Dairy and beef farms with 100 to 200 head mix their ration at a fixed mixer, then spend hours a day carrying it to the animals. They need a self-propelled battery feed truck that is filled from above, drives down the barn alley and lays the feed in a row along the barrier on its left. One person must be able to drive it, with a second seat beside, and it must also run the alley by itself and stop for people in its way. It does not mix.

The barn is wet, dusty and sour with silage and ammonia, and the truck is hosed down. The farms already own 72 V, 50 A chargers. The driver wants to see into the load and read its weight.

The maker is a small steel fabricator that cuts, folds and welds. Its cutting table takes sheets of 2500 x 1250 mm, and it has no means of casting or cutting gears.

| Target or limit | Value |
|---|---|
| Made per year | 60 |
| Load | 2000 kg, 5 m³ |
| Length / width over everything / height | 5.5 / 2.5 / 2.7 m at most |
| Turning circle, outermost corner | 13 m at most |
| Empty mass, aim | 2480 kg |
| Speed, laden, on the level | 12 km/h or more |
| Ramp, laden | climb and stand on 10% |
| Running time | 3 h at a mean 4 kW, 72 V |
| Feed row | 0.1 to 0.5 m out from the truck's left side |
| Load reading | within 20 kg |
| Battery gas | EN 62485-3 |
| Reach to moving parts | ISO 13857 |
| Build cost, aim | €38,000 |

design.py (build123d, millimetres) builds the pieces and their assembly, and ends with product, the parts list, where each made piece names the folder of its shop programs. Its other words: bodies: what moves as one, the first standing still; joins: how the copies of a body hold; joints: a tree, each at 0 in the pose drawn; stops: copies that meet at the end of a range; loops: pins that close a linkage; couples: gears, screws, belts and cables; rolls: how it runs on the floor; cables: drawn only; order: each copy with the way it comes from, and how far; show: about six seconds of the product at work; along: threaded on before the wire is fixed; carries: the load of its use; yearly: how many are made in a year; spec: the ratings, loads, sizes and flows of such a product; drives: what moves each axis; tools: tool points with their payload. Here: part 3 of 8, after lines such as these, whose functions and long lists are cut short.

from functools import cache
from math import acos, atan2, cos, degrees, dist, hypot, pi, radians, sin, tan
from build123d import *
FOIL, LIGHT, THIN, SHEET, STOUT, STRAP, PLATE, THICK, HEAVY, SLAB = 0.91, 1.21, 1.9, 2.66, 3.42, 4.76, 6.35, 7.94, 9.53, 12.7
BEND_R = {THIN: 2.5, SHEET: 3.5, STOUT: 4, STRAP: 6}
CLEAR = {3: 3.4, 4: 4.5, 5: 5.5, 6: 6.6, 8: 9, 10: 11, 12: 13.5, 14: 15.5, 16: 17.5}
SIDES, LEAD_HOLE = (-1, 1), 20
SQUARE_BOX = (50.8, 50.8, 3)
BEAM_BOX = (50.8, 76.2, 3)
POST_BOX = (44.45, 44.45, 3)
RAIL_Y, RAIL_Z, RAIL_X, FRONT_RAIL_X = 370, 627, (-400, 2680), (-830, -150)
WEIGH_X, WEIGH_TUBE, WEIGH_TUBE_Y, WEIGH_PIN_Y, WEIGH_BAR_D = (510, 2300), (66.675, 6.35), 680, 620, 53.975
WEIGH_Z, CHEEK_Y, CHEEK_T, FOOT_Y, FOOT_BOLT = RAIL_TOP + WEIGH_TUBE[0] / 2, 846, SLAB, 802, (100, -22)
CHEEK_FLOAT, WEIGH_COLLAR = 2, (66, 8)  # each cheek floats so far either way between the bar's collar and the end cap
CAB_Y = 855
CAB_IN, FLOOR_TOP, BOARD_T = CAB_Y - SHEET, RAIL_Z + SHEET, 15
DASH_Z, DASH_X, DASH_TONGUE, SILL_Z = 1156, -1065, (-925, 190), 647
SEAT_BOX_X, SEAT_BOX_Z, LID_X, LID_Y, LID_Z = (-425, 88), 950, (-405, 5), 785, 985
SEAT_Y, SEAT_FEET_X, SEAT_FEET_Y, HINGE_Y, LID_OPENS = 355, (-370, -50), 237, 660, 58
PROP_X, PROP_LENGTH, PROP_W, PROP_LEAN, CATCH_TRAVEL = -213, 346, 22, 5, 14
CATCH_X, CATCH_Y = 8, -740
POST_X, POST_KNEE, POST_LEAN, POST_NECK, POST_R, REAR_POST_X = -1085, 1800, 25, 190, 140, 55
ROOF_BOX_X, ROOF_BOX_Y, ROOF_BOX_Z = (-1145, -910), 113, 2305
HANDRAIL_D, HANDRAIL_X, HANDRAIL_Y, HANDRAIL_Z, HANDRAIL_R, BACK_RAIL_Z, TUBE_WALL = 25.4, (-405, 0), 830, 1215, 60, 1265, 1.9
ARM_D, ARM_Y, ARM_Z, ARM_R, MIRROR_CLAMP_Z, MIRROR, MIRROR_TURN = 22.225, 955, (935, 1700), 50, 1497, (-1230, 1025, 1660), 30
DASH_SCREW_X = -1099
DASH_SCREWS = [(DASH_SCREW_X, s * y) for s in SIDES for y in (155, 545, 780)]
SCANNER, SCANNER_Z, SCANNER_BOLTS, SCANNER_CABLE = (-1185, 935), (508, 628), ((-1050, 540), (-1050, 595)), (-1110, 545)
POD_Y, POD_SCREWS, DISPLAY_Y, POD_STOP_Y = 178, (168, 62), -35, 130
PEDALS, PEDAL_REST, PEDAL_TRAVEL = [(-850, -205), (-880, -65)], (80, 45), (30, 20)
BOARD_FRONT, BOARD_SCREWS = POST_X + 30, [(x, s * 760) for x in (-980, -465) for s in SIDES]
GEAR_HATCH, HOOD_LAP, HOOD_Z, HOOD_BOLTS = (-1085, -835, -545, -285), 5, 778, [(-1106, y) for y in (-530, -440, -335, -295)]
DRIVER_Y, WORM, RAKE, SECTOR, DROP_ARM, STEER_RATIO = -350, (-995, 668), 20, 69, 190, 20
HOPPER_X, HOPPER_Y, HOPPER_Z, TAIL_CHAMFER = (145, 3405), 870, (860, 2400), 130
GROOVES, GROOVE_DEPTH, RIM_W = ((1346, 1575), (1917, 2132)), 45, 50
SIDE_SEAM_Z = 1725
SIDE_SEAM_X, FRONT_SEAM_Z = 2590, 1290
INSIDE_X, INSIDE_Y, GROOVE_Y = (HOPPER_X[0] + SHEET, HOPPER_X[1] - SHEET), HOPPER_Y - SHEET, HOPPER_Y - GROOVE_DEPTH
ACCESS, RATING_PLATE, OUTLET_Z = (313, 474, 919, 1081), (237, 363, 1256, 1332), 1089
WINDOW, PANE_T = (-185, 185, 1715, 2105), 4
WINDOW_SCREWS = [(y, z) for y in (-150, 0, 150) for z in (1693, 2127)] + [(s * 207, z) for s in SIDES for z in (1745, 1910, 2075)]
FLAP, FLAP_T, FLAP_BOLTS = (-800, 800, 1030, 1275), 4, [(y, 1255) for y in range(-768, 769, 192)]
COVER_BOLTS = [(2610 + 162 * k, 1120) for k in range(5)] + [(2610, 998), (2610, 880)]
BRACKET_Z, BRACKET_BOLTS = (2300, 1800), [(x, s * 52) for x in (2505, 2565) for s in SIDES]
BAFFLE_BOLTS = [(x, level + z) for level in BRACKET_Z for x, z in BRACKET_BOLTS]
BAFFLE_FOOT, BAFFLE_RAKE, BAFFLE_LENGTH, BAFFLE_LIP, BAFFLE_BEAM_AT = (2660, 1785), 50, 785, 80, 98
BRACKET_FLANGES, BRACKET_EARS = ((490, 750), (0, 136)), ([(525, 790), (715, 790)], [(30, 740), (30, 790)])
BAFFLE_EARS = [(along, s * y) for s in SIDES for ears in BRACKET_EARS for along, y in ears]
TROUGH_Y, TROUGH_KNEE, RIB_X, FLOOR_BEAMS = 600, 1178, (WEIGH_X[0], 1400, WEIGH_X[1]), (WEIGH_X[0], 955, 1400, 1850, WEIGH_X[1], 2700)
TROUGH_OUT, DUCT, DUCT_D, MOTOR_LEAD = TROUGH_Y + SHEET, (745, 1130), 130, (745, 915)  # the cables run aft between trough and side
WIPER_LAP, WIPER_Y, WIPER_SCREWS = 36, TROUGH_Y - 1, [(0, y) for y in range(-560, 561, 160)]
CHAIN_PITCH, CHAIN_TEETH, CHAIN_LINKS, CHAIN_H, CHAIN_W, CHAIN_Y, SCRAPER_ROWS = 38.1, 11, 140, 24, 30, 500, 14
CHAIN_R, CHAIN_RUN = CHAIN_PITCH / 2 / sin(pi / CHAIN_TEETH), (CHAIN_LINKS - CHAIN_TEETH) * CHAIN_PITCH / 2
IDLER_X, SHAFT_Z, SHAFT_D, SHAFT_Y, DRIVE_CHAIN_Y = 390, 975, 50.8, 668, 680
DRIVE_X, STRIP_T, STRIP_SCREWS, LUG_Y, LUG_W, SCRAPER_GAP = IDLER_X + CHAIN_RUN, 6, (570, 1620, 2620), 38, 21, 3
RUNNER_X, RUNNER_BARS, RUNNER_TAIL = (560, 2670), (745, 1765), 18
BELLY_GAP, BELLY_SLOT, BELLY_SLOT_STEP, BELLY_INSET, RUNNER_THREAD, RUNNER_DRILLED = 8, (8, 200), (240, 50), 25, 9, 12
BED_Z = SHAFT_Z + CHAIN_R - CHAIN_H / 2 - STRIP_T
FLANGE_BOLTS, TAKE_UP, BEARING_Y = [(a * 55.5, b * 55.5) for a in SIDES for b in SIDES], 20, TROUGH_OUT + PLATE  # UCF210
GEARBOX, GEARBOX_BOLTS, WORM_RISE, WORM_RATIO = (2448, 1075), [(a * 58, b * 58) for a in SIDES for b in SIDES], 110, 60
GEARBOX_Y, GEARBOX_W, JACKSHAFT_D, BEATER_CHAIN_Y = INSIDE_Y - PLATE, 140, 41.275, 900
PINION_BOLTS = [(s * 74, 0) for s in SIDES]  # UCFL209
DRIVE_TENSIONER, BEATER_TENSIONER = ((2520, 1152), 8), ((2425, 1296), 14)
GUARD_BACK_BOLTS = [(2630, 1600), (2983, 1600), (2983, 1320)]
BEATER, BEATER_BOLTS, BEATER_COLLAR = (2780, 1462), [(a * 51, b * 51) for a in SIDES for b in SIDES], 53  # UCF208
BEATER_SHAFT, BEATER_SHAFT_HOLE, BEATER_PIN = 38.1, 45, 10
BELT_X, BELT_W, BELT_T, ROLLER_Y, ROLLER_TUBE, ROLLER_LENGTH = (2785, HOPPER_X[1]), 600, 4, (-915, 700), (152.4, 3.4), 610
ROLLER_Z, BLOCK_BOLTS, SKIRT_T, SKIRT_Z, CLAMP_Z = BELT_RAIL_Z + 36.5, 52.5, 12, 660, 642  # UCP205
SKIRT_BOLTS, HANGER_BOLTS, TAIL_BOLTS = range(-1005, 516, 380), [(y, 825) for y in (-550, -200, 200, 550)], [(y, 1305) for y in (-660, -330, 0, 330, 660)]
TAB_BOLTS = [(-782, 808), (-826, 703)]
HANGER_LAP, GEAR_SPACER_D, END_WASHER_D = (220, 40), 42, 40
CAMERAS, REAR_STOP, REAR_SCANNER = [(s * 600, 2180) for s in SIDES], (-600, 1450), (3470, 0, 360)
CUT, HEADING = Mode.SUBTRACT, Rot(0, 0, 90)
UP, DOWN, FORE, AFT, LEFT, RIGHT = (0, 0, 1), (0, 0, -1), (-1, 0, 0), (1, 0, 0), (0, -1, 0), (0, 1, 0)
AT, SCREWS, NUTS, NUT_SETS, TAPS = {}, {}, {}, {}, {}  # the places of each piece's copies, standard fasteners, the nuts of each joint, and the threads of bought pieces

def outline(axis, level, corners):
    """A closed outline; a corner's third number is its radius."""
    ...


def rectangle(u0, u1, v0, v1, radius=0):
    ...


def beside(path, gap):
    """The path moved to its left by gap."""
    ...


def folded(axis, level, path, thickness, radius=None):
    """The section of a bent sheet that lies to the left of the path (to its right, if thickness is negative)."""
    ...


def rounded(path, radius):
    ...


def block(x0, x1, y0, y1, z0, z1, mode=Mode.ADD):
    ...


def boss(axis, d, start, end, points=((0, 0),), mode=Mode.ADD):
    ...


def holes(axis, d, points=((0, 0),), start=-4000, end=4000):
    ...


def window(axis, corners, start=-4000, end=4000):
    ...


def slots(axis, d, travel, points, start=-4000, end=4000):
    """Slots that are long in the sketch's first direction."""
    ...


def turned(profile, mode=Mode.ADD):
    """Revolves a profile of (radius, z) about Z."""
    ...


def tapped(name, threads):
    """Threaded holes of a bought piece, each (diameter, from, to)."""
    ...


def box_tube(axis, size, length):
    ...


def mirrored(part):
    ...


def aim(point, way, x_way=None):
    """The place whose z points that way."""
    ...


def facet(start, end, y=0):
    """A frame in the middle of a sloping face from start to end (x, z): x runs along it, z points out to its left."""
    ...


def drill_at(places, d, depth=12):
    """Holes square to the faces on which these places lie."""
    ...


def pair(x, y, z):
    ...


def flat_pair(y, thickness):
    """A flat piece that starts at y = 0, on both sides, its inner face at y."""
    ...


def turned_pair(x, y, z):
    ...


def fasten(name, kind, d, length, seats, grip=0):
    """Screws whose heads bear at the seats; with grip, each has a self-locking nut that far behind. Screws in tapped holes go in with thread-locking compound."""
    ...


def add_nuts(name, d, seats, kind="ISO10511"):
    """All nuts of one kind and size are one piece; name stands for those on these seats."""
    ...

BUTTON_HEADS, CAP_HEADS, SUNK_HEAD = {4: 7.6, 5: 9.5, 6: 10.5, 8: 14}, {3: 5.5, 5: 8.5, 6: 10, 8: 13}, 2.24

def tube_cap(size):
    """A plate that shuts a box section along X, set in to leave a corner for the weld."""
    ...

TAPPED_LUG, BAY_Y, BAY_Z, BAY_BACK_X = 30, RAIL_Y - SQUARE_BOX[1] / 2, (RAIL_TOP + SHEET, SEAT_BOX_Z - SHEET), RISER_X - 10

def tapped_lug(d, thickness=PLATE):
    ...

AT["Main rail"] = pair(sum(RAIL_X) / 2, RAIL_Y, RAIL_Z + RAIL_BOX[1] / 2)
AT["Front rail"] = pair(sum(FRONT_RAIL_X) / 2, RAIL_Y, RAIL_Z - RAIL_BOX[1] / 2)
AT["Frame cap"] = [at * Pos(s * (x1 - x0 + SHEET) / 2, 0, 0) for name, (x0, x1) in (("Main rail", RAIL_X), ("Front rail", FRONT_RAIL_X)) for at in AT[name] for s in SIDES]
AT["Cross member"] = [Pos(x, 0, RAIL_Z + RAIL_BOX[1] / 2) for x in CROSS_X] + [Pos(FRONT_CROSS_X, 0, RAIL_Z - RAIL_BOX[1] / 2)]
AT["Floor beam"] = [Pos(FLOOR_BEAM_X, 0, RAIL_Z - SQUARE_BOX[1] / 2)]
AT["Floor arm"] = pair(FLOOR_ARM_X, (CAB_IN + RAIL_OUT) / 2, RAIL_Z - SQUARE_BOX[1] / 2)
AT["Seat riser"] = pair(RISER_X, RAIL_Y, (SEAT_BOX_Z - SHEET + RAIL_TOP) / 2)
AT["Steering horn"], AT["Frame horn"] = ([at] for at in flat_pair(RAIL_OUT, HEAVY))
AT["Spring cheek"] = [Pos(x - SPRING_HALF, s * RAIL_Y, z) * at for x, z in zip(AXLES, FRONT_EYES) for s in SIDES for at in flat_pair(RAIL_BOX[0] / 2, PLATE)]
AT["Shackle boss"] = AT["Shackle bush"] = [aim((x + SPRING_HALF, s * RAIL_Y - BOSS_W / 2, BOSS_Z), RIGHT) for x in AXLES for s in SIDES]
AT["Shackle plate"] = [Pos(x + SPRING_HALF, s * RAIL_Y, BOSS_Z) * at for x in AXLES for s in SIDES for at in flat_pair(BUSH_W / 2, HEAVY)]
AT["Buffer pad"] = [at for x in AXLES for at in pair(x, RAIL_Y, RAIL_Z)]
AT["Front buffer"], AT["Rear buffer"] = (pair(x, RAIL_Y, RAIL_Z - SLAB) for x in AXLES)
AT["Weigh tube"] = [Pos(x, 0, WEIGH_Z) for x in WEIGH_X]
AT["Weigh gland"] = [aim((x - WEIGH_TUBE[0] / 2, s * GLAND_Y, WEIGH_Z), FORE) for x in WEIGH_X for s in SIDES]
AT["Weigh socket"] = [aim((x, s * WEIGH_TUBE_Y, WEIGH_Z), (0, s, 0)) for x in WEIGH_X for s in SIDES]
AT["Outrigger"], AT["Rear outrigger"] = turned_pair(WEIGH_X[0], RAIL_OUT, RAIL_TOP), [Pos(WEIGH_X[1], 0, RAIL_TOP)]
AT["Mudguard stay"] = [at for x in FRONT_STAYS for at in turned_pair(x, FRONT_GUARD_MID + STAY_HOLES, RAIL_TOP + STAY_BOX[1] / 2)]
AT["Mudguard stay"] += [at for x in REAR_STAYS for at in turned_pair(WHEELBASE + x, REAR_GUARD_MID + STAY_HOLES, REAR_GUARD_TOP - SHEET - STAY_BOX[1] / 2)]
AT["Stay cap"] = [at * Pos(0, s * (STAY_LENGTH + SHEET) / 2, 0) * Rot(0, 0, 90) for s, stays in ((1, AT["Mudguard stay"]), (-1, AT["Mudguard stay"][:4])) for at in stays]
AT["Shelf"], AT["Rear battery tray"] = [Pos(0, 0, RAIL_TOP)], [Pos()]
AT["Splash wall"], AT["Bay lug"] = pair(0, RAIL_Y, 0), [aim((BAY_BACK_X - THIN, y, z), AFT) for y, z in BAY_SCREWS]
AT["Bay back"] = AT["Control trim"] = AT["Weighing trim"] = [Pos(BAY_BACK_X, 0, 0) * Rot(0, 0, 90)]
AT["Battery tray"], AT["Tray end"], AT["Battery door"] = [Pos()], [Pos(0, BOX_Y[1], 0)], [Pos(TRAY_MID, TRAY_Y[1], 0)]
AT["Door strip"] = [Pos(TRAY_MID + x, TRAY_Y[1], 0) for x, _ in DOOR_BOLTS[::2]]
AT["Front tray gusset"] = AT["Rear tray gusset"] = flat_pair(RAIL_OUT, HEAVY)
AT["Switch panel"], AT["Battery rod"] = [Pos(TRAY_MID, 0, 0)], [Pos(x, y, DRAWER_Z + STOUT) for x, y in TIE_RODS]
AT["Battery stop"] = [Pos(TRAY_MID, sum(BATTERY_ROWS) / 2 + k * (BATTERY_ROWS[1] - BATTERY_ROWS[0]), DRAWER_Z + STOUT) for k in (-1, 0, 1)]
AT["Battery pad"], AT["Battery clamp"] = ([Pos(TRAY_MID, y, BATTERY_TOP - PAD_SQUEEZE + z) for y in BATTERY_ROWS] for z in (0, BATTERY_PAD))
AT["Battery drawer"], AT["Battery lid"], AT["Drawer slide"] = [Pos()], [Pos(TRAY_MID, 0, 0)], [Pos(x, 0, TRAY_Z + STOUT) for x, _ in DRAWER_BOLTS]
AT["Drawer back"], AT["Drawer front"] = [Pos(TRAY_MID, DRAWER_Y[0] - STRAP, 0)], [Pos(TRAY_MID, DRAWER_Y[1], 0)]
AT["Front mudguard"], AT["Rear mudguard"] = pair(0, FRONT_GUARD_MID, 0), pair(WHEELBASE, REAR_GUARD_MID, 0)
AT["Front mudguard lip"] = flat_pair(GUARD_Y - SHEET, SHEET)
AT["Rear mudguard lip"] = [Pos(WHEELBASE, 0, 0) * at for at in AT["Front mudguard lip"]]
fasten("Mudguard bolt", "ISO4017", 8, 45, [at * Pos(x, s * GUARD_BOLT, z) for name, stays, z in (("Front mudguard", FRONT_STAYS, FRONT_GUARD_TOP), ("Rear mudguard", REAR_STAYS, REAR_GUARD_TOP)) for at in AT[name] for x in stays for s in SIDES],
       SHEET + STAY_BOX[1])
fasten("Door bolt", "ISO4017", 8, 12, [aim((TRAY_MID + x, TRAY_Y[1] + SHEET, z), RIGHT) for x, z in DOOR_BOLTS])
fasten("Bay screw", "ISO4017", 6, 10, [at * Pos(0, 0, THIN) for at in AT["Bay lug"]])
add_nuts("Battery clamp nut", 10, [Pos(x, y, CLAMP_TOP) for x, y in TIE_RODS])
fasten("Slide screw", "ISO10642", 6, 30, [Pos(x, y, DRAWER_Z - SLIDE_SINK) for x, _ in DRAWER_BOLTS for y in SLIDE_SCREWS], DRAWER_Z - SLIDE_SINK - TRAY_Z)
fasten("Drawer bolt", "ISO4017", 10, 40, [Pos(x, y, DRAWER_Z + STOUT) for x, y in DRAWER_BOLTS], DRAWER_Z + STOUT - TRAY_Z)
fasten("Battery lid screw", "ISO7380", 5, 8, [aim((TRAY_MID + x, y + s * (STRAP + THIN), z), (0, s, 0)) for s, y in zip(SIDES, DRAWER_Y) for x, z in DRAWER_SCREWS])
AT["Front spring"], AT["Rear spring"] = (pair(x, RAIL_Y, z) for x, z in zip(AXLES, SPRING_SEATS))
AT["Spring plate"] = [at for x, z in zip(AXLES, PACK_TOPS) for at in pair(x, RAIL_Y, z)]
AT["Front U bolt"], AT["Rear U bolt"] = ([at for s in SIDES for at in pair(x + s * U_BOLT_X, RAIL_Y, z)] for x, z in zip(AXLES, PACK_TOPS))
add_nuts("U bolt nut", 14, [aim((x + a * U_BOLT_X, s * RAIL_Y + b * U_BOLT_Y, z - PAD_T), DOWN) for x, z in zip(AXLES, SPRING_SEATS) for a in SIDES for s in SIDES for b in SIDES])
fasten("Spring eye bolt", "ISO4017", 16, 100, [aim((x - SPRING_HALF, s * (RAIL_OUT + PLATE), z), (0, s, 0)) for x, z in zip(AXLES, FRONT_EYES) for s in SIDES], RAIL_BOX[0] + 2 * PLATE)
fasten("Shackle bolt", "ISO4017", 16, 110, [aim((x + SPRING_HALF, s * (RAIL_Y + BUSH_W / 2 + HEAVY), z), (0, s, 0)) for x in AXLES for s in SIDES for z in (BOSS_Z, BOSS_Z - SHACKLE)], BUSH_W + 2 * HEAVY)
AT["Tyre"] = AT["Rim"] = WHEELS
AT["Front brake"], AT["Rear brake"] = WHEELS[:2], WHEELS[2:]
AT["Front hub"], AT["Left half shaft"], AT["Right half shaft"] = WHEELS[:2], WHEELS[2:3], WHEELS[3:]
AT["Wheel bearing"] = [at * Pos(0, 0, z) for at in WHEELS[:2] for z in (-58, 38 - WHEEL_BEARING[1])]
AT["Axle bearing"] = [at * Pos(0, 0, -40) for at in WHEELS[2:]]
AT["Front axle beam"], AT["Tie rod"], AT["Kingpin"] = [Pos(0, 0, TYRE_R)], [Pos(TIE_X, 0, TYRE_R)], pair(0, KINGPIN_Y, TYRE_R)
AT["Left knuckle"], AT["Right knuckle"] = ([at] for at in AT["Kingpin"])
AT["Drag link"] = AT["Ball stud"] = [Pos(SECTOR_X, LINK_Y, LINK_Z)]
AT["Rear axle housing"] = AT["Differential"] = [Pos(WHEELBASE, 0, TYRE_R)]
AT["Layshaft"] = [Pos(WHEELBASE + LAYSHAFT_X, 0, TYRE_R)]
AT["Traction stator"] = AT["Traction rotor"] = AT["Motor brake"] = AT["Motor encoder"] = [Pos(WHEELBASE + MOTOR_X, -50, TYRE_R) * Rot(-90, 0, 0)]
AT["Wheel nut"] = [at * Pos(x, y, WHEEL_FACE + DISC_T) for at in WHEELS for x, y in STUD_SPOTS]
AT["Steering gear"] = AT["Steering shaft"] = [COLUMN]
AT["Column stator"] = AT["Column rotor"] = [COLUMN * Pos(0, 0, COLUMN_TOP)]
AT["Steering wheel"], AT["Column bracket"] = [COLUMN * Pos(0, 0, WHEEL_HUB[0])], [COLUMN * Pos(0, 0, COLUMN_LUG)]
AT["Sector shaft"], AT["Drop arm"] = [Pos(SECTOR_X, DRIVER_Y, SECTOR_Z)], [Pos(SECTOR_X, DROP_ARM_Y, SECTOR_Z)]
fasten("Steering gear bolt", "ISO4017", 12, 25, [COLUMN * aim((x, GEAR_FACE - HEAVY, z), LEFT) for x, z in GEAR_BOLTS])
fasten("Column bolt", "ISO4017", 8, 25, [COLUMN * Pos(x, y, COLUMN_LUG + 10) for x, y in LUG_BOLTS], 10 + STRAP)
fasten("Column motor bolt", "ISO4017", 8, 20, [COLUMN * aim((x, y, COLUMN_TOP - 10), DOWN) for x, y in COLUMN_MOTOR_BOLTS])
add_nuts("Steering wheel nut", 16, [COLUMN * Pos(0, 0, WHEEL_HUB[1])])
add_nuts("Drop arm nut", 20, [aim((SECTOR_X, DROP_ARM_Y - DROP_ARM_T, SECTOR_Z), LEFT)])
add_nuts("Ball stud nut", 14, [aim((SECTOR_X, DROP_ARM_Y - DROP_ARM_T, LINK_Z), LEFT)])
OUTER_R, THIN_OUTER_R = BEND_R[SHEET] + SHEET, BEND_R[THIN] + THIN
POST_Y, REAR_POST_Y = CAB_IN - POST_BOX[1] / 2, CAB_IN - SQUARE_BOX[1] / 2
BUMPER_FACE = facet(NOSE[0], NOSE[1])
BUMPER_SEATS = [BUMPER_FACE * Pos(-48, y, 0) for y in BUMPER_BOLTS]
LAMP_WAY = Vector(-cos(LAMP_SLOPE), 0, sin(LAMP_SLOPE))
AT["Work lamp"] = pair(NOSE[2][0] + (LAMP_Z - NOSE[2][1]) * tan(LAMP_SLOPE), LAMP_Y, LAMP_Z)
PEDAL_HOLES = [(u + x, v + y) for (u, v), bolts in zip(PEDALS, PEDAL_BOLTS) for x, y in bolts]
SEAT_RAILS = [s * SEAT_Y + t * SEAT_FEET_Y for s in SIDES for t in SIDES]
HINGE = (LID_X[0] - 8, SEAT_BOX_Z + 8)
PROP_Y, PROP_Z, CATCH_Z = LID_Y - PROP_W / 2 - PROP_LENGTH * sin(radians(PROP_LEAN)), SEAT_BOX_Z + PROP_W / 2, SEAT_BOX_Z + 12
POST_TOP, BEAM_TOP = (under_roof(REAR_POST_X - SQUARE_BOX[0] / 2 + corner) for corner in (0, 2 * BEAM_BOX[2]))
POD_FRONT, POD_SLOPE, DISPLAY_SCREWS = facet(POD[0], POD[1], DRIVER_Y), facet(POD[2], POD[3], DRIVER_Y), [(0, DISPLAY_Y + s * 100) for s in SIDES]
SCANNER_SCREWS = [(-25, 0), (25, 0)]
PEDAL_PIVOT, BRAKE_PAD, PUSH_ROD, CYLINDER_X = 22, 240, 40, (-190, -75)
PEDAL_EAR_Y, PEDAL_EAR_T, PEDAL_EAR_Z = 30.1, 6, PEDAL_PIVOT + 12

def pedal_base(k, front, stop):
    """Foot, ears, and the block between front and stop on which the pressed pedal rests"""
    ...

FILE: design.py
def make_brake_valve():
    (front, rear), axis = CYLINDER_X, [(0, PEDAL_PIVOT + PUSH_ROD)]
    with BuildPart() as base:
        pedal_base(0, rear, rear + 10)
        for s in SIDES:  # cheeks tie the ears to the cylinder's flange
            inner, outer = s * PEDAL_EAR_Y, s * (PEDAL_EAR_Y + PEDAL_EAR_T)
            extrude(outline("Z", 0, [(rear, 0), (rear + 10, 0), (rear + 10, inner), (0, inner), (0, outer), (rear, outer)]), PEDAL_EAR_Z)
        boss("X", 40, front, rear, axis)  # tandem master cylinder
        boss("X", 8, rear, -10, axis)
        extrude(outline("Z", PEDAL_PIVOT + PUSH_ROD + 10, rectangle(front + 5, rear - 45, -22, 22, 10)), 50)  # reservoir
        boss("X", 16, rear - 30, rear, [(18, 24)])  # switch
    return base.part


def make_drive_sensor():
    with BuildPart() as base:
        pedal_base(1, -150, -95)
    return base.part


def treadle(k, reach, length, width):
    """A lever with its pad at reach from the pivot."""
    with Locations(Pos(0, 0, PEDAL_PIVOT) * Rot(0, PEDAL_REST[k], 0)):
        block(-reach - length / 2, 0, -18, 18, -6, 6)
        block(-reach - length / 2, length / 2 - reach, -width / 2, width / 2, 6, 14)
    extrude(outline("Y", -30, [(0, PEDAL_PIVOT - 8), (36, 6), (40, 12), (0, PEDAL_PIVOT + 8)]), 60)  # heel, the stop at rest
    boss("Y", 24, -30, 30, [(0, PEDAL_PIVOT)])
    holes("Y", 10.1, [(0, PEDAL_PIVOT)])


def make_brake_treadle():
    with BuildPart() as pedal:
        treadle(0, BRAKE_PAD, 70, 90)
        block(-60, 20, -5, 5, PEDAL_PIVOT + PUSH_ROD - 10, PEDAL_PIVOT + PUSH_ROD + 26, CUT)  # the push rod's fork
    return pedal.part


def make_drive_treadle():
    with BuildPart() as pedal:
        treadle(1, 150, 100, 66)
    return pedal.part


HOOD_X, HOOD_Y = ((GEAR_HATCH[k] - HOOD_LAP, GEAR_HATCH[k + 1] + HOOD_LAP) for k in (0, 2))
HOOD = [(HOOD_X[0], FLOOR_TOP), (HOOD_X[0], HOOD_Z), (HOOD_X[1], HOOD_Z), (HOOD_X[1], FLOOR_TOP + BOARD_T)]


def gear_hood(left, right):
    """Half of the hood that shuts the hatch over the steering gear and its drop arm. The halves meet round the column"""
    foot = [(HOOD_X[0] - 28, FLOOR_TOP + THIN), (HOOD_X[0], FLOOR_TOP + THIN)]
    with BuildPart() as hood:
        extrude(folded("Y", left, foot + HOOD[1:], -THIN), right - left)
        holes("Z", 60, [(WORM[0] + (HOOD_Z - WORM[1]) * tan(radians(RAKE)), DRIVER_Y)])
        holes("Z", CLEAR[6], HOOD_BOLTS)
    return hood.part


def make_left_hood():
    return gear_hood(HOOD_Y[0], DRIVER_Y)


def make_right_hood():
    return gear_hood(DRIVER_Y, HOOD_Y[1])


def make_hood_end():
    with BuildPart() as end:
        extrude(outline("Y", 0, [*rounded(HOOD, THIN_OUTER_R), (BOARD_FRONT - 1, FLOOR_TOP + BOARD_T), (BOARD_FRONT - 1, FLOOR_TOP)]), THIN)
    return end.part


def make_dash_angle():
    top, half = DASH_Z - SHEET, CAB_IN - POST_BOX[1] - 8
    with BuildPart() as angle:  # stiffens the dash's ledge
        extrude(folded("Y", -half, [(DASH_SCREW_X - 18, top - 25), (DASH_SCREW_X - 18, top), (DASH_SCREW_X + 9, top)], -THIN), 2 * half)
        holes("Z", CLEAR[6], DASH_SCREWS)
    return angle.part


AT["Left hood"] = AT["Right hood"] = AT["Dash angle"] = [Pos()]
AT["Hood end"] = [Pos(0, HOOD_Y[0] - THIN, 0), Pos(0, HOOD_Y[1], 0)]
AT["Cab side"] = AT["Canopy side"] = flat_pair(CAB_IN, SHEET)
AT["Nose"] = AT["Seat box"] = AT["Seat lid"] = AT["Brow"] = AT["Roof"] = AT["Roof box"] = AT["Pod"] = [Pos()]
AT["Bumper"], AT["Cab floor"], AT["Floor board"] = [BUMPER_FACE], [Pos(0, 0, RAIL_Z)], [Pos(0, 0, FLOOR_TOP)]
AT["Lid end"], AT["Lid bar"], AT["Seat"] = flat_pair(LID_Y, SHEET), [Pos(0, y, LID_Z - SHEET) for y in SEAT_RAILS], pair(0, SEAT_Y, LID_Z)
AT["Hinge pin half"] = AT["Hinge eye half"] = pair(HINGE[0], HINGE_Y, HINGE[1])
AT["Hinge eye half"] = [AT["Hinge eye half"][0] * Rot(180, 0, 0), AT["Hinge eye half"][1]]
AT["Hinge pin half"] = [AT["Hinge pin half"][0] * Rot(0, 0, 180), AT["Hinge pin half"][1]]
AT["Lid prop"] = AT["Prop lug"] = [Pos(PROP_X, PROP_Y, PROP_Z)]
AT["Catch body"] = AT["Catch bolt"] = [Pos(CATCH_X, CATCH_Y, CATCH_Z)]
AT["Front post"], AT["Rear post"] = pair(POST_X, POST_Y, FLOOR_TOP), pair(REAR_POST_X, REAR_POST_Y, 0)
AT["Roof beam"], AT["Back rail"] = [Pos(REAR_POST_X, 0, BEAM_TOP - BEAM_BOX[1] / 2)], [Pos(REAR_POST_X, 0, BACK_RAIL_Z)]
AT["Side rail"], AT["Mirror arm"] = pair(0, HANDRAIL_Y, SEAT_BOX_Z), turned_pair(POST_X, ARM_Y, 0)
AT["Left mirror"], AT["Right mirror"] = ([at] for at in pair(POST_X, ARM_Y, MIRROR_CLAMP_Z))
AT["Roof box side"], AT["Pod side"] = flat_pair(ROOF_BOX_Y, THIN), [Pos(0, DRIVER_Y, 0) * at for at in flat_pair(POD_Y, THIN)]
AT["Pod strip"], AT["Pod cover"] = [POD_FRONT * at for at in pair(0, POD_SCREWS[0], 0)], [POD_FRONT]
AT["Scanner back"] = flat_pair(CAB_Y, STRAP)
AT["Scanner base"], AT["Scanner roof"] = ([Pos(SCANNER[0], s * SCANNER[1], z) * Rot(90 - 90 * s, 0, 0) for s in SIDES] for z in SCANNER_Z)
AT["Scanner"] = pair(*SCANNER, SCANNER_Z[0] + SLAB / 2) + [aim(REAR_SCANNER, DOWN)]
AT["Brake valve"], AT["Drive sensor"] = AT["Brake treadle"], AT["Drive treadle"] = [[Pos(x, y, FLOOR_TOP + BOARD_T)] for x, y in PEDALS]
fasten("Bumper bolt", "ISO7380", 8, 16, [at * Pos(0, 0, SHEET) for at in BUMPER_SEATS], 2 * SHEET)
fasten("Floor board screw", "ISO7380", 6, 30, [Pos(x, y, FLOOR_TOP + BOARD_T) for x, y in BOARD_SCREWS], BOARD_T + SHEET)
fasten("Pedal bolt", "ISO4017", 6, 35, [Pos(x, y, FLOOR_TOP + BOARD_T + 6) for x, y in PEDAL_HOLES], 6 + BOARD_T + SHEET)
fasten("Hood screw", "ISO7380", 6, 16, [Pos(x, y, FLOOR_TOP + THIN) for x, y in HOOD_BOLTS], THIN + SHEET)
fasten("Dash screw", "ISO7380", 6, 16, [Pos(x, y, DASH_Z) for x, y in DASH_SCREWS], SHEET + THIN)
fasten("Seat bolt", "ISO4017", 8, 16, [Pos(x, y, LID_Z + 5) for y in SEAT_RAILS for x in SEAT_FEET_X])
fasten("Prop bolt", "ISO4017", 8, 25, [aim((PROP_X + STRAP / 2, PROP_Y, PROP_Z), AFT)], STRAP + PLATE)
fasten("Mirror bolt", "ISO4017", 6, 35, [aim((POST_X + ARM_D / 2, s * ARM_Y, MIRROR_CLAMP_Z), AFT) for s in SIDES])
fasten("Pod screw", "ISO7380", 5, 8, [POD_FRONT * Pos(a * POD_SCREWS[1], b * POD_SCREWS[0], THIN) for a in SIDES for b in SIDES])
fasten("Scanner guard bolt", "ISO4017", 8, 20, [aim((x, s * (CAB_Y + STRAP), z), (0, s, 0)) for s in SIDES for x, z in SCANNER_BOLTS], STRAP + SHEET)
fasten("Scanner screw", "ISO7380", 5, 20, [at * aim((x, y, -SLAB), DOWN) for at in AT["Scanner"][:2] for x, y in SCANNER_SCREWS])
fasten("Rear scanner screw", "ISO7380", 5, 12, [AT["Scanner"][2] * aim((x, y, -PLATE), DOWN) for x, y in SCANNER_SCREWS])
add_nuts("Lamp nut", 8, [at * aim(LAMP_WAY * -SHEET, -LAMP_WAY) for at in AT["Work lamp"]])


# Hopper
def side_profile(top, bottom):
    """The right side's outer face (y, z) from top to bottom, with its rim and the grooves between."""
    path = [(HOPPER_Y - RIM_W, top)] * (top == HOPPER_Z[1]) + [(HOPPER_Y, top)]
    for low, high in GROOVES[::-1]:
        if bottom < low < top:
            path += [(HOPPER_Y, high), (GROOVE_Y, high - GROOVE_DEPTH), (GROOVE_Y, low + GROOVE_DEPTH), (HOPPER_Y, low)]
    return path + [(HOPPER_Y, bottom)]


def corners_of(u0, u1, v0, v1, inset):
    return [(u, v) for u in (u0 + inset, u1 - inset) for v in (v0 + inset, v1 - inset)]


RATING_SCREWS = corners_of(*RATING_PLATE, 8)
GEARBOX_HOLES = [(GEARBOX[0] + x, GEARBOX[1] + z) for x, z in GEARBOX_BOLTS]
BEATER_HOLES = [(BEATER[0] + x, BEATER[1] + z) for x, z in BEATER_BOLTS]


def make_right_upper_side():
    with BuildPart() as side:
        extrude(folded("X", INSIDE_X[0], side_profile(HOPPER_Z[1], SIDE_SEAM_Z), -SHEET), SIDE_SEAM_X - INSIDE_X[0])
        holes("Y", CLEAR[10], BAFFLE_BOLTS)
    return side.part


def make_left_upper_side():
    return mirrored(make_right_upper_side())


def lower_side(s):
    with BuildPart() as side:
        extrude(folded("X", INSIDE_X[0], [(s * y, z) for y, z in side_profile(SIDE_SEAM_Z, HOPPER_Z[0])], -s * SHEET), SIDE_SEAM_X - INSIDE_X[0])
        window("Y", rectangle(*ACCESS, 14))
        if s < 0:
            holes("Y", CLEAR[4], RATING_SCREWS)
        else:  # the gearbox hangs behind this side
            holes("Y", CLEAR[10], GEARBOX_HOLES)
            holes("Y", 76, [GEARBOX])
            holes("Y", CLEAR[6], BEATER_TENSIONER[:1])
    return side.part


def make_left_lower_side():
    return lower_side(-1)


def make_right_lower_side():
    return lower_side(1)


TAIL = [(HOPPER_X[1], TAIL_BOLTS[0][1] - 25), (HOPPER_X[1], HOPPER_Z[1] - TAIL_CHAMFER), (HOPPER_X[1] - TAIL_CHAMFER, HOPPER_Z[1])]


def make_right_top_side():
    """The side's upper rear panel."""
    _, knee, top = beside(TAIL, SHEET)
    rim = HOPPER_Z[1] - 10
    with BuildPart() as side:
        extrude(folded("X", SIDE_SEAM_X, side_profile(HOPPER_Z[1], SIDE_SEAM_Z), -SHEET), INSIDE_X[1] - SIDE_SEAM_X)
        window("Y", [(knee[0], knee[1] - 50), (*knee, BEND_R[SHEET]), (top[0] + top[1] - rim, rim), (top[0] - 2, rim), (top[0] - 2, rim + 50), (knee[0] + 50, rim + 50), (knee[0] + 50, knee[1] - 50)])
    return side.part

def make_left_top_side():
    return mirrored(make_right_top_side())


def rear_side():
    with BuildPart() as side:
        extrude(folded("X", SIDE_SEAM_X, side_profile(SIDE_SEAM_Z, HOPPER_Z[0]), -SHEET), INSIDE_X[1] - SIDE_SEAM_X)
        window("Y", rectangle(SIDE_SEAM_X + 45, HOPPER_X[1] + 50, HOPPER_Z[0] - 50, OUTLET_Z, 15))
        holes("Y", CLEAR[6], COVER_BOLTS)
        holes("Y", CLEAR[14], BEATER_HOLES)
        holes("Y", BEATER_SHAFT_HOLE, [BEATER])
    return side.part


def make_right_rear_side():
    with BuildPart() as side:
        add(rear_side())
        holes("Y", CLEAR[6], GUARD_BACK_BOLTS)
    return side.part


def make_left_rear_side():
    return mirrored(rear_side())


def make_upper_front_wall():
    with BuildPart() as wall:
        extrude(outline("X", HOPPER_X[0], rectangle(-HOPPER_Y, HOPPER_Y, FRONT_SEAM_Z, HOPPER_Z[1])), SHEET)
        window("X", rectangle(*WINDOW, 30))
        holes("X", CLEAR[6], WINDOW_SCREWS)
    return wall.part


def make_lower_front_wall():
    with BuildPart() as wall:
        extrude(outline("X", HOPPER_X[0], rectangle(-HOPPER_Y, HOPPER_Y, HOPPER_Z[0], FRONT_SEAM_Z)), SHEET)
        holes("X", CLEAR[6], FLAP_BOLTS)
    return wall.part


REAR_STOP_SCREWS = [(REAR_STOP[0] + s * 48, REAR_STOP[1]) for s in SIDES]


def make_rear_wall():
    with BuildPart() as wall:
        extrude(folded("Y", -HOPPER_Y, TAIL, SHEET), 2 * HOPPER_Y)
        holes("X", CLEAR[10], TAIL_BOLTS)
        holes("X", CLEAR[8], CAMERAS)
        holes("X", CLEAR[5], REAR_STOP_SCREWS)
    return wall.part


TROUGH_TOP = GROOVE_Y - SHEET - SHEET / 2 ** 0.5
TROUGH = [(TROUGH_TOP, TROUGH_KNEE + TROUGH_TOP - TROUGH_Y), (TROUGH_Y, TROUGH_KNEE), (TROUGH_Y, HOPPER_Z[0])]
SHAFT_SLOT, IDLER_ENTRY, DRIVE_ENTRY = 28, 150, 150


def front_trough():
    entry = IDLER_X - IDLER_ENTRY
    with BuildPart() as wall:
        extrude(folded("X", INSIDE_X[0], TROUGH, SHEET), SIDE_SEAM_X - INSIDE_X[0])
        window("Y", [(entry - SHAFT_SLOT, 800), (entry + SHAFT_SLOT, 800), (entry + SHAFT_SLOT, SHAFT_Z - SHAFT_SLOT, 8), (IDLER_X + 40, SHAFT_Z - SHAFT_SLOT, 20),
                     (IDLER_X + 40, SHAFT_Z + SHAFT_SLOT, 20), (entry - SHAFT_SLOT, SHAFT_Z + SHAFT_SLOT, 20)])
        slots("Y", CLEAR[14], TAKE_UP, [(IDLER_X - TAKE_UP / 2 + x, SHAFT_Z + z) for x, z in FLANGE_BOLTS])
    return wall.part


def make_right_front_trough():
    with BuildPart() as wall:
        add(front_trough())
        holes("Y", CLEAR[16], [(GEARBOX[0] + x, GEARBOX[1] + z) for x, z in PINION_BOLTS])
        holes("Y", CLEAR[6], DRIVE_TENSIONER[:1])
    return wall.part


def make_left_front_trough():
    return mirrored(front_trough())


def make_right_rear_trough():
    with BuildPart() as wall:
        extrude(folded("X", SIDE_SEAM_X, TROUGH, SHEET), INSIDE_X[1] - SIDE_SEAM_X)
        window("Y", [(DRIVE_X + 115, 800), (3500, 800), (3500, SHAFT_Z + SHAFT_SLOT), (DRIVE_X - 40, SHAFT_Z + SHAFT_SLOT, 20), (DRIVE_X - 40, SHAFT_Z - SHAFT_SLOT, 20), (DRIVE_X + 115, SHAFT_Z - SHAFT_SLOT, 8)])
        holes("Y", CLEAR[14], [(DRIVE_X + x, SHAFT_Z + z) for x, z in FLANGE_BOLTS])
    return wall.part


def make_left_rear_trough():
    return mirrored(make_right_rear_trough())


def make_bearing_doubler():
    with BuildPart() as plate:
        extrude(outline("Y", -PLATE / 2, rectangle(-110, 100, -85, 85, 10)), PLATE)
        window("Y", rectangle(-150, 40, -SHAFT_SLOT, SHAFT_SLOT, 20))
        slots("Y", CLEAR[14], TAKE_UP, [(x - TAKE_UP / 2, z) for x, z in FLANGE_BOLTS])
    return plate.part


def make_pinion_doubler():
    half = [(35, -58, 10), (100, -26, 10), (100, 26, 10), (35, 58, 10)]
    with BuildPart() as plate:
        extrude(outline("Y", 0, half + [(-x, -z, r) for x, z, r in half]), PLATE)
        holes("Y", CLEAR[16], PINION_BOLTS)
    return plate.part


SILL_Y, RIB_TOP, JACK_Y = INSIDE_Y - SQUARE_BOX[0], GROOVES[0][0] - 12, BEARING_Y + 12


def hopper_rib(*openings):
    knee = beside(TROUGH, SHEET)[1]
    with BuildPart() as rib:
        extrude(outline("X", -PLATE / 2, [(TROUGH_OUT, HOPPER_Z[0]), (SILL_Y, HOPPER_Z[0]), (SILL_Y, HOPPER_Z[0] + SQUARE_BOX[1]), (INSIDE_Y, HOPPER_Z[0] + SQUARE_BOX[1]),
                                          (INSIDE_Y, RIB_TOP), (knee[0] + RIB_TOP - knee[1], RIB_TOP), (*knee, 10)]), PLATE)
        for d, centre in openings:
            holes("X", d, [centre])
    return rib.part


def make_hopper_rib():
    return hopper_rib((DUCT_D, DUCT))


def make_jack_rib():
    return hopper_rib((DUCT_D, DUCT), (CLEAR[12], (JACK_Y, SHAFT_Z)))


def make_drive_rib():
    """The front wall of the floor drive's bay, which only the motor's cable passes."""
    return hopper_rib((LEAD_HOLE, MOTOR_LEAD))


def make_hopper_sill():
    return box_tube("X", SQUARE_BOX, SIDE_SEAM_X - INSIDE_X[0])


def make_sill_cap():
    return tube_cap(SQUARE_BOX)


def make_hopper_beam():
    return box_tube("Y", BEAM_BOX, 2 * TROUGH_Y)


CHAINS = (-CHAIN_Y, 0, CHAIN_Y)
BED_X, STRIP_X, STRIP_W, STRIP_RAMP = (IDLER_X + 35, DRIVE_X), (IDLER_X + 95, DRIVE_X - 95), 40, 60  # the floor overhangs the belt
BED_LIP, BED_LIP_ANGLE = 20, 20  # the floor's front edge is folded down, and leads the scrapers on
RUNNER_Z, RUNNER_BAR_H = SHAFT_Z - CHAIN_R - CHAIN_H / 2 - 2, 32


def make_hopper_floor():
    (front, rear), drop = BED_X, BED_LIP * tan(radians(BED_LIP_ANGLE))
    with BuildPart() as floor:
        extrude(folded("Y", -TROUGH_Y, [(front, -drop), (front + BED_LIP, 0), (rear, 0)], -SHEET), 2 * TROUGH_Y)
        slots("Z", 36, 60, [(x, y) for x in (IDLER_X, DRIVE_X) for y in CHAINS])
        for s in SIDES:  # room for the bearings' nuts
            for x0, x1 in ((IDLER_X, IDLER_X + 81), (DRIVE_X - 71, DRIVE_X - 40)):
                window("Z", rectangle(x0, x1, s * TROUGH_Y - 24, s * TROUGH_Y + 24, 5))
        holes("Z", CLEAR[6], [(STRIP_SCREWS[0], y) for y in CHAINS])
        slots("Z", CLEAR[6], 10, [(x, y) for x in STRIP_SCREWS[1:] for y in CHAINS])  # the wear strips grow rearward when warm
    return floor.part


BELLY_LENGTH, BELLY_X = RUNNER_BARS[1] - RUNNER_BARS[0] - 2 * BELLY_GAP, [x + (RUNNER_BARS[1] - RUNNER_BARS[0]) / 2 for x in RUNNER_BARS]
BELLY_SCREWS = [k * (BELLY_LENGTH / 2 - BELLY_INSET) for k in (-1, 0, 1)]
BELLY_LUGS = [(INSIDE_X[0] + TAPPED_LUG / 2, y) for y in range(-540, 541, 360)]
RUNNER_SCREWS = [RUNNER_BARS[0] - BELLY_GAP - BELLY_INSET, *(middle + x for middle in BELLY_X for x in BELLY_SCREWS)]


def make_chain_runner():
    """Carries a chain's slack return run, and the belly guards. Its tail lies on the belt hanger"""
    (front, rear), low, tail = RUNNER_X, HOPPER_Z[0], BELT_X[0] + SLAB
    with BuildPart() as runner:
        extrude(outline("Y", -HEAVY / 2, [(front, low, 3), (tail, low), (tail, low + RUNNER_TAIL, 8), (rear, low + RUNNER_TAIL, 200), (rear - 100, RUNNER_Z, 200), (front + 100, RUNNER_Z, 200),
                                          (front, low + RUNNER_TAIL, 3)]), HEAVY)
        for d, depth in ((5, RUNNER_THREAD), (4.2, RUNNER_DRILLED)):
            holes("Z", d, [(x, 0) for x in RUNNER_SCREWS], end=low + depth)
    return runner.part


def belly_guard(front, rear, screws):
    (width, length), (along, apart) = BELLY_SLOT, BELLY_SLOT_STEP
    with BuildPart() as guard:
        extrude(outline("Z", -LIGHT, rectangle(front, rear, 4 - TROUGH_Y, TROUGH_Y - 4, 8)), LIGHT)
        with BuildSketch():
            with Locations(((front + rear) / 2, 0)), GridLocations(along, apart, int((rear - front) / along), 2 * CHAIN_Y // apart):
                SlotOverall(length, width)
        extrude(amount=-LIGHT, mode=CUT)
        holes("Z", CLEAR[6], screws)
    return guard.part


def make_belly_guard():
    return belly_guard(-BELLY_LENGTH / 2, BELLY_LENGTH / 2, [(x, y) for x in BELLY_SCREWS for y in CHAINS])


def make_front_belly_guard():
    return belly_guard(INSIDE_X[0] + 2, RUNNER_BARS[0] - BELLY_GAP, BELLY_LUGS + [(RUNNER_SCREWS[0], y) for y in CHAINS])


def make_guard_lug():
    return tapped_lug(5)


# The pan under the floor drive: its upper face, its width, and its screws
PAN = [(WEIGH_X[1] + 134, HOPPER_Z[0]), (2525, HOPPER_Z[0]), (BELT_X[0] - STOUT, 715), (BELT_X[0] - STOUT, 675)]
PAN_Y, PAN_SCREW_X, PAN_SCREW_Y, PAN_SCREW_Z = (TROUGH_Y - 2, HOPPER_Y - 2), PAN[0][0] + 14, (650, 780), PAN[-1][1] + 14


def make_drive_pan():
    """Shuts the drive's bay from below. What is washed in runs out along its outer edge."""
    with BuildPart() as pan:
        extrude(folded("Y", PAN_Y[0], PAN, -THIN), PAN_Y[1] - PAN_Y[0])
        holes("Z", CLEAR[6], [(PAN_SCREW_X, y) for y in PAN_SCREW_Y])
        holes("X", CLEAR[6], [(y, PAN_SCREW_Z) for y in PAN_SCREW_Y])
    return pan.part


def make_drive_pan_side():
    top, foot = (Vector(*corner) for corner in PAN[1:3])
    start, end = top + (foot - top).normalized() * 12, foot - (foot - top).normalized() * 4
    with BuildPart() as side:
        extrude(outline("Y", 0, [(start.X, top.Y - 1), (start.X, start.Y), (end.X, end.Y), (end.X, top.Y - 1, 3)]), THIN)
    return side.part


def make_pan_seat():
    """Closes the drive's bay between trough and hopper foot, and takes the pan's screws."""
    front, rear, foot = RIB_X[2] + PLATE / 2, PAN_SCREW_X + 14, 2 * FOOT_Y - HOPPER_Y + 6
    with BuildPart() as seat:
        extrude(outline("Z", 0, [(front, TROUGH_OUT, 6), (rear, TROUGH_OUT), (rear, SILL_Y, 3), (rear - 36, SILL_Y, 3), (rear - 36, foot, 10), (front, foot)]), PLATE)
        holes("Z", 5, [(PAN_SCREW_X, y) for y in PAN_SCREW_Y])
    return seat.part


def make_runner_bar():
    half = [(TROUGH_Y, -RUNNER_BAR_H, 8), (TROUGH_Y, 45), (TROUGH_Y - 20, 45, 5), (TROUGH_Y - 45, 0, 15)]
    with BuildPart() as crossbar:
        extrude(outline("X", -HEAVY / 2, half + [(-y, *rest) for y, *rest in half[::-1]]), HEAVY)
    return crossbar.part


SLOPE = [(INSIDE_X[0] + SHEET / 2 ** 0.5, 1390), (INSIDE_X[0] + SHEET / 2 ** 0.5 + 300, 1090)]
SLOPE_OVERHANG = 50  # the slope lies on a beam between the trough walls, and ends so far past it


def make_front_slope():
    half = dist(*SLOPE) / 2
    with BuildPart() as slope:  # keeps the feed off the idler
        extrude(outline("Z", -SHEET, [(-half, -808), (294 - half, -TROUGH_Y), (half, -TROUGH_Y), (half, TROUGH_Y), (294 - half, TROUGH_Y), (-half, 808)]), SHEET)
    return slope.part


WIPER_SEAT = facet(*SLOPE) * Pos((dist(*SLOPE) - WIPER_LAP) / 2, 0, 0)


def wiper_strip(thickness, hole):
    with BuildPart() as strip:
        extrude(outline("Z", 0, rectangle(3 - WIPER_LAP / 2, WIPER_LAP / 2 - 3, 9 - WIPER_Y, WIPER_Y - 9, 3)), thickness)
        holes("Z", hole, WIPER_SCREWS)
    return strip.part


def make_wiper_bar():
    return wiper_strip(PLATE, 6)


def make_wiper_clamp():
    return wiper_strip(SHEET, CLEAR[6])


def make_floor_wiper():
    """Carries the slope on down to the floor, 50 behind the sprockets' slots. The feed presses it shut, and each scraper lifts it to pass"""
    def down_to(z):
        return ((WIPER_SEAT * Pos(0, 0, PLATE)).position.Z - z) * 2 ** 0.5

    with BuildPart() as wiper:
        extrude(outline("Z", 0, rectangle(-WIPER_LAP / 2, down_to(BED_Z), -WIPER_Y, WIPER_Y, 3)), SKIRT_T)
        for y in CHAINS:
            for width, top in ((STRIP_W, STRIP_T), (CHAIN_W, STRIP_T + CHAIN_H)):
                window("Z", rectangle(down_to(BED_Z + top + 1), down_to(BED_Z - 10), y - width / 2 - 1, y + width / 2 + 1, 2))
        holes("Z", CLEAR[8], WIPER_SCREWS)
    return wiper.part


def make_belt_hanger():
    with BuildPart() as hanger:
        extrude(outline("X", 0, rectangle(-650, 650, HANGER_BOLTS[0][1] - 25, HOPPER_Z[0], 3)), SLAB)
        holes("X", 10, HANGER_BOLTS)
    return hanger.part


def make_hanger_cheek():
    """Lapped on the trough and welded all round, it holds the belt hanger by its top and its back"""
    (length, height), low, toe = HANGER_LAP, HOPPER_Z[0], HANGER_BOLTS[0][1] - 20
    with BuildPart() as cheek:
        extrude(outline("Y", 0, [(-length / 2, low, 3), (SLAB, low), (SLAB, toe), (SLAB + 20, toe, 5), (SLAB + 55, low, 20), (length / 2, low, 3), (length / 2, low + height, 20), (-length / 2, low + height, 20)]), PLATE)
    return cheek.part


def make_gearbox_doubler():
    """Its ear takes the screw of the roller chain's tensioner."""
    x, z = (at - middle for at, middle in zip(BEATER_TENSIONER[0], GEARBOX))
    with BuildPart() as plate:
        extrude(outline("Y", 0, [(-125, 110, 15), (-125, -110, 15), (125, -110, 15), (125, 110, 15), (x + 45, 110, 15), (x + 22, z + 22, 15), (x - 22, z + 22, 15), (x - 45, 110, 15)]), PLATE)
        holes("Y", CLEAR[10], GEARBOX_BOLTS)
        holes("Y", 76)
        holes("Y", 6, [(x, z)])
    return plate.part


def make_beater_doubler():
    with BuildPart() as plate:
        extrude(outline("Y", 0, rectangle(-80, 80, -63, 70, 10)), PLATE)
        holes("Y", CLEAR[14], BEATER_BOLTS)
        holes("Y", BEATER_SHAFT_HOLE)
    return plate.part


def foot_plate(thickness):
    with BuildPart() as plate:
        extrude(outline("Z", -thickness, rectangle(-130, 130, FOOT_Y - HOPPER_Y, HOPPER_Y - FOOT_Y, 5)), thickness)
        holes("Z", CLEAR[16], [(s * FOOT_BOLT[0], FOOT_BOLT[1]) for s in SIDES])
    return plate.part


def make_hopper_foot():
    return foot_plate(SLAB)


def make_saddle_plate():
    return foot_plate(HEAVY)


def make_saddle_cheek():
    top = HOPPER_Z[0] - SLAB - HEAVY - WEIGH_Z
    with BuildPart() as cheek:
        extrude(outline("Y", 0, [(-74, top), (-46, -48, 18), (46, -48, 18), (74, top)]), CHEEK_T)
        holes("Y", 54.6)  # the weigh bar rocks in it as it bends
    return cheek.part


def make_weigh_bar():
    """Its journal is longer than the cheek is thick, so that the end cap seats on the bar and the cheek stays free to rock."""
    shoulder, end = CHEEK_Y - CHEEK_FLOAT - WEIGH_TUBE_Y, CHEEK_Y + CHEEK_T + CHEEK_FLOAT - WEIGH_TUBE_Y
    r, (collar, width) = WEIGH_BAR_D / 2, WEIGH_COLLAR
    with BuildPart() as cell:
        turned([(0, -115), (r - 1, -115), (r, -114), (r, 0), (32, 0), (32, 70, 3), (29, 70), (29, shoulder - width), (collar / 2, shoulder - width), (collar / 2, shoulder), (r, shoulder),
                (r, end - 1), (r - 1, end), (0, end)])
        holes("X", CLEAR[12], [(0, WEIGH_PIN_Y - WEIGH_TUBE_Y)])
        tapped("Weigh bar", [(12, (0, 0, end), (0, 0, end - 24))])
    return cell.part


END_CAP = (66, 10, 2)  # diameter, thickness, chamfer


def make_end_cap():
    d, t, edge = END_CAP
    sink = SUNK_HEAD * 12 / 2
    with BuildPart() as cap:
        turned([(CLEAR[12] / 2, 0), (d / 2, 0), (d / 2, t - edge), (d / 2 - edge, t), (sink, t), (CLEAR[12] / 2, t - sink + CLEAR[12] / 2)])
    return cap.part


PANE = rectangle(*(edge + s * 42 for edge, s in zip(WINDOW, SIDES * 2)), 30)


def make_window_pane():
    with BuildPart() as pane:
        extrude(outline("X", 0, PANE), PANE_T)
        holes("X", 8, WINDOW_SCREWS)  # room to grow when warm
    return pane.part


def make_window_frame():
    with BuildPart() as frame:
        extrude(outline("X", 0, PANE), SHEET)
        window("X", rectangle(*WINDOW, 30))
        holes("X", CLEAR[6], WINDOW_SCREWS)
    return frame.part


def make_front_flap():
    with BuildPart() as flap:
        extrude(outline("X", -FLAP_T, rectangle(*FLAP, 5)), FLAP_T)
        holes("X", CLEAR[6], FLAP_BOLTS)
    return flap.part


def make_rating_plate():
    with BuildPart() as plate:
        extrude(outline("Y", -FOIL, rectangle(*RATING_PLATE, 4)), FOIL)
        holes("Y", CLEAR[4], RATING_SCREWS)
    return plate.part


def make_side_cover():
    top = COVER_BOLTS[0][1] + 20
    with BuildPart() as cover:
        extrude(outline("Y", 0, [(SIDE_SEAM_X, top, 4), (SIDE_SEAM_X, HOPPER_Z[0], 4), (2680, HOPPER_Z[0] - 12, 6), (2730, 752, 10), (2866, 752, 10), (3278, OUTLET_Z + 8, 4), (3278, top, 4)]), SHEET)
        holes("Y", CLEAR[6], COVER_BOLTS)
    return cover.part


def make_cover_tab():
    """Ties the side cover's tip to the belt unit."""
    (inner, high), (outer, low) = TAB_BOLTS
    with BuildPart() as tab:
        extrude(outline("X", 0, [(-HOPPER_Y, high + 15), (inner + 15, high + 15, 10), (inner + 15, low - 15, 10), (outer - 15, low - 15, 10), (outer - 15, high - 45, 8), (-HOPPER_Y, high - 45)]), PLATE)
        holes("X", 8, TAB_BOLTS)
    return tab.part


LUG_BOLTS_LOW = [(x - s * 18, 600) for s, x in zip(SIDES, BELT_X)]


def make_drive_cover():
    """Shuts the right side, over the drive chain and the belt's drive roller"""
    top, (front, rear) = COVER_BOLTS[0][1] + 20, (BELT_X[0] + 1, BELT_X[1] - 1)
    with BuildPart() as cover:
        extrude(outline("Y", 0, [(SIDE_SEAM_X, top, 4), (SIDE_SEAM_X, HOPPER_Z[0] + 10, 10), (PAN[1][0] - 10, HOPPER_Z[0] + 10, 5), (PAN[1][0] - 10, HOPPER_Z[0] - 10, 10), (front, 695, 20),
                                 (front, BELT_BOTTOM + 5, 8), (rear, BELT_BOTTOM + 5, 8), (rear, top, 4)]), SHEET)
        holes("Y", CLEAR[6], COVER_BOLTS + LUG_BOLTS_LOW)
    return cover.part


def make_cover_lug():
    with BuildPart() as lug:
        extrude(outline("Y", -PLATE, rectangle(-18, 18, -60, 60, 3)), PLATE)
        holes("Y", 6)
    return lug.part


def make_cover_strip():
    (front, top), rear, low = COVER_BOLTS[0], COVER_BOLTS[4][0], COVER_BOLTS[-1][1]
    with BuildPart() as strip:
        extrude(outline("Y", 0, [(front - 15, low - 15, 3), (front + 15, low - 15, 3), (front + 15, top - 15, 10), (rear + 15, top - 15, 3), (rear + 15, top + 15, 3), (front - 15, top + 15, 3)]), PLATE)
        holes("Y", 6, COVER_BOLTS)
    return strip.part


BAFFLE = Pos(BAFFLE_FOOT[0], 0, BAFFLE_FOOT[1]) * Rot(0, -BAFFLE_RAKE, 0)


def make_baffle():
    with BuildPart() as baffle:
        extrude(folded("Y", 10 - GROOVE_Y, [(0, 0), (BAFFLE_LENGTH, 0), (BAFFLE_LENGTH, -BAFFLE_LIP)], STOUT), 2 * GROOVE_Y - 20)
        holes("Z", CLEAR[10], BAFFLE_EARS)
    return baffle.part


def make_baffle_lug():
    return tapped_lug(10, HEAVY)


def make_baffle_beam():
    """The baffle's foot lies on it, and it ties the sides together"""
    return box_tube("Y", BEAM_BOX, 2 * INSIDE_Y)


def make_outlet_lip():
    with BuildPart() as lip:
        extrude(outline("Z", OUTLET_Z, [(3282, 0), (3282, -30, 5), (INSIDE_X[1], -30, 5), (INSIDE_X[1], 0)]), STRAP)
    return lip.part


def baffle_bracket(k):
    """A web bolted to the right side, and a flange that lies on the baffle and covers the gap beside it"""
    def on_baffle(along, above, radius=0):
        point = (BAFFLE * Pos(along, 0, above)).position
        return point.X, point.Z, radius

    (start, end), ears, bolts = BRACKET_FLANGES[k], BRACKET_EARS[k], [(x, BRACKET_Z[k] + z) for x, z in BRACKET_BOLTS]
    (front, low), (rear, high), edge = min(bolts), max(bolts), 20
    with BuildPart() as bracket:
        extrude(BAFFLE * folded("X", -BAFFLE_LENGTH, [(ears[0][1] - edge, STOUT), (INSIDE_Y, STOUT), (INSIDE_Y, BAFFLE_LENGTH)], STRAP), 2 * BAFFLE_LENGTH)
        extrude(outline("Y", 0, [on_baffle(start, 0), on_baffle(start, 30, 10), (rear + edge, low - edge, 10), (front - edge, low - edge, 10), (front - edge, high + edge, 10), on_baffle(end, 30, 10), on_baffle(end, 0)]),
                HOPPER_Y, RIGHT, mode=Mode.INTERSECT)
        holes("Y", CLEAR[10], bolts)
        drill_at([BAFFLE * Pos(along, y, STOUT) for along, y in ears], CLEAR[10])
    return bracket.part


def make_right_baffle_stay():
    return baffle_bracket(0)


def make_left_baffle_stay():
    return mirrored(baffle_bracket(0))


def make_right_baffle_bracket():
    return baffle_bracket(1)


def make_left_baffle_bracket():
    return mirrored(baffle_bracket(1))


HOPPER_PANELS = ("upper side", "lower side", "top side", "rear side", "front trough", "rear trough")

for panel in HOPPER_PANELS:
    AT["Left " + panel] = AT["Right " + panel] = [Pos()]
AT["Upper front wall"] = AT["Lower front wall"] = AT["Rear wall"] = [Pos()]
AT["Bearing doubler"] = [at * Rot(0, 0, angle) for x, angle in ((IDLER_X, 0), (DRIVE_X, 180)) for at in pair(x, TROUGH_OUT + PLATE / 2, SHAFT_Z)]
*AT["Hopper rib"], REAR_RIB = (at for x in RIB_X[1:] for at in turned_pair(x, 0, 0))
AT["Jack rib"], AT["Drive rib"] = turned_pair(RIB_X[0], 0, 0), [REAR_RIB]
AT["Hopper sill"] = pair((INSIDE_X[0] + SIDE_SEAM_X) / 2, INSIDE_Y - SQUARE_BOX[0] / 2, HOPPER_Z[0] + SQUARE_BOX[1] / 2)
AT["Hopper beam"] = [Pos(x, 0, BED_Z - SHEET - BEAM_BOX[1] / 2) for x in FLOOR_BEAMS]
AT["Hopper beam"].append(facet(*SLOPE) * Pos((dist(*SLOPE) - BEAM_BOX[1]) / 2 - SLOPE_OVERHANG, 0, -SHEET - BEAM_BOX[0] / 2) * Rot(0, 90, 0))
AT["Hopper floor"], AT["Front slope"], AT["Belt hanger"] = [Pos(0, 0, BED_Z)], [facet(*SLOPE)], [Pos(BELT_X[0], 0, 0)]
AT["Chain runner"], AT["Runner bar"] = [Pos(0, y, 0) for y in CHAINS], [Pos(x, 0, HOPPER_Z[0]) for x in RUNNER_BARS]
AT["Wiper bar"], AT["Floor wiper"], AT["Wiper clamp"] = ([WIPER_SEAT * Pos(0, 0, z)] for z in (0, PLATE, PLATE + SKIRT_T))
AT["Hanger cheek"], AT["Cover tab"] = [Pos(BELT_X[0], 0, 0) * at for at in flat_pair(TROUGH_Y - PLATE, PLATE)], [Pos(BELT_X[0], 0, 0)]
AT["Belly guard"], AT["Drive pan"], AT["Drive pan side"] = [Pos(x, 0, HOPPER_Z[0]) for x in BELLY_X], [Pos()], [Pos(0, TROUGH_OUT - THIN, 0)]
AT["Front belly guard"] = AT["Pan seat"] = [Pos(0, 0, HOPPER_Z[0])]
AT["Guard lug"] = [aim((x, y, HOPPER_Z[0]), DOWN) for x, y in BELLY_LUGS] + [aim((BELT_X[0], y, PAN_SCREW_Z), FORE) for y in PAN_SCREW_Y]
AT["Gearbox doubler"], AT["Pinion doubler"] = ([Pos(GEARBOX[0], y, GEARBOX[1])] for y in (GEARBOX_Y, TROUGH_OUT))
AT["Beater doubler"] = [Pos(BEATER[0], 0, BEATER[1]) * at for at in flat_pair(GROOVE_Y - SHEET - PLATE, PLATE)]
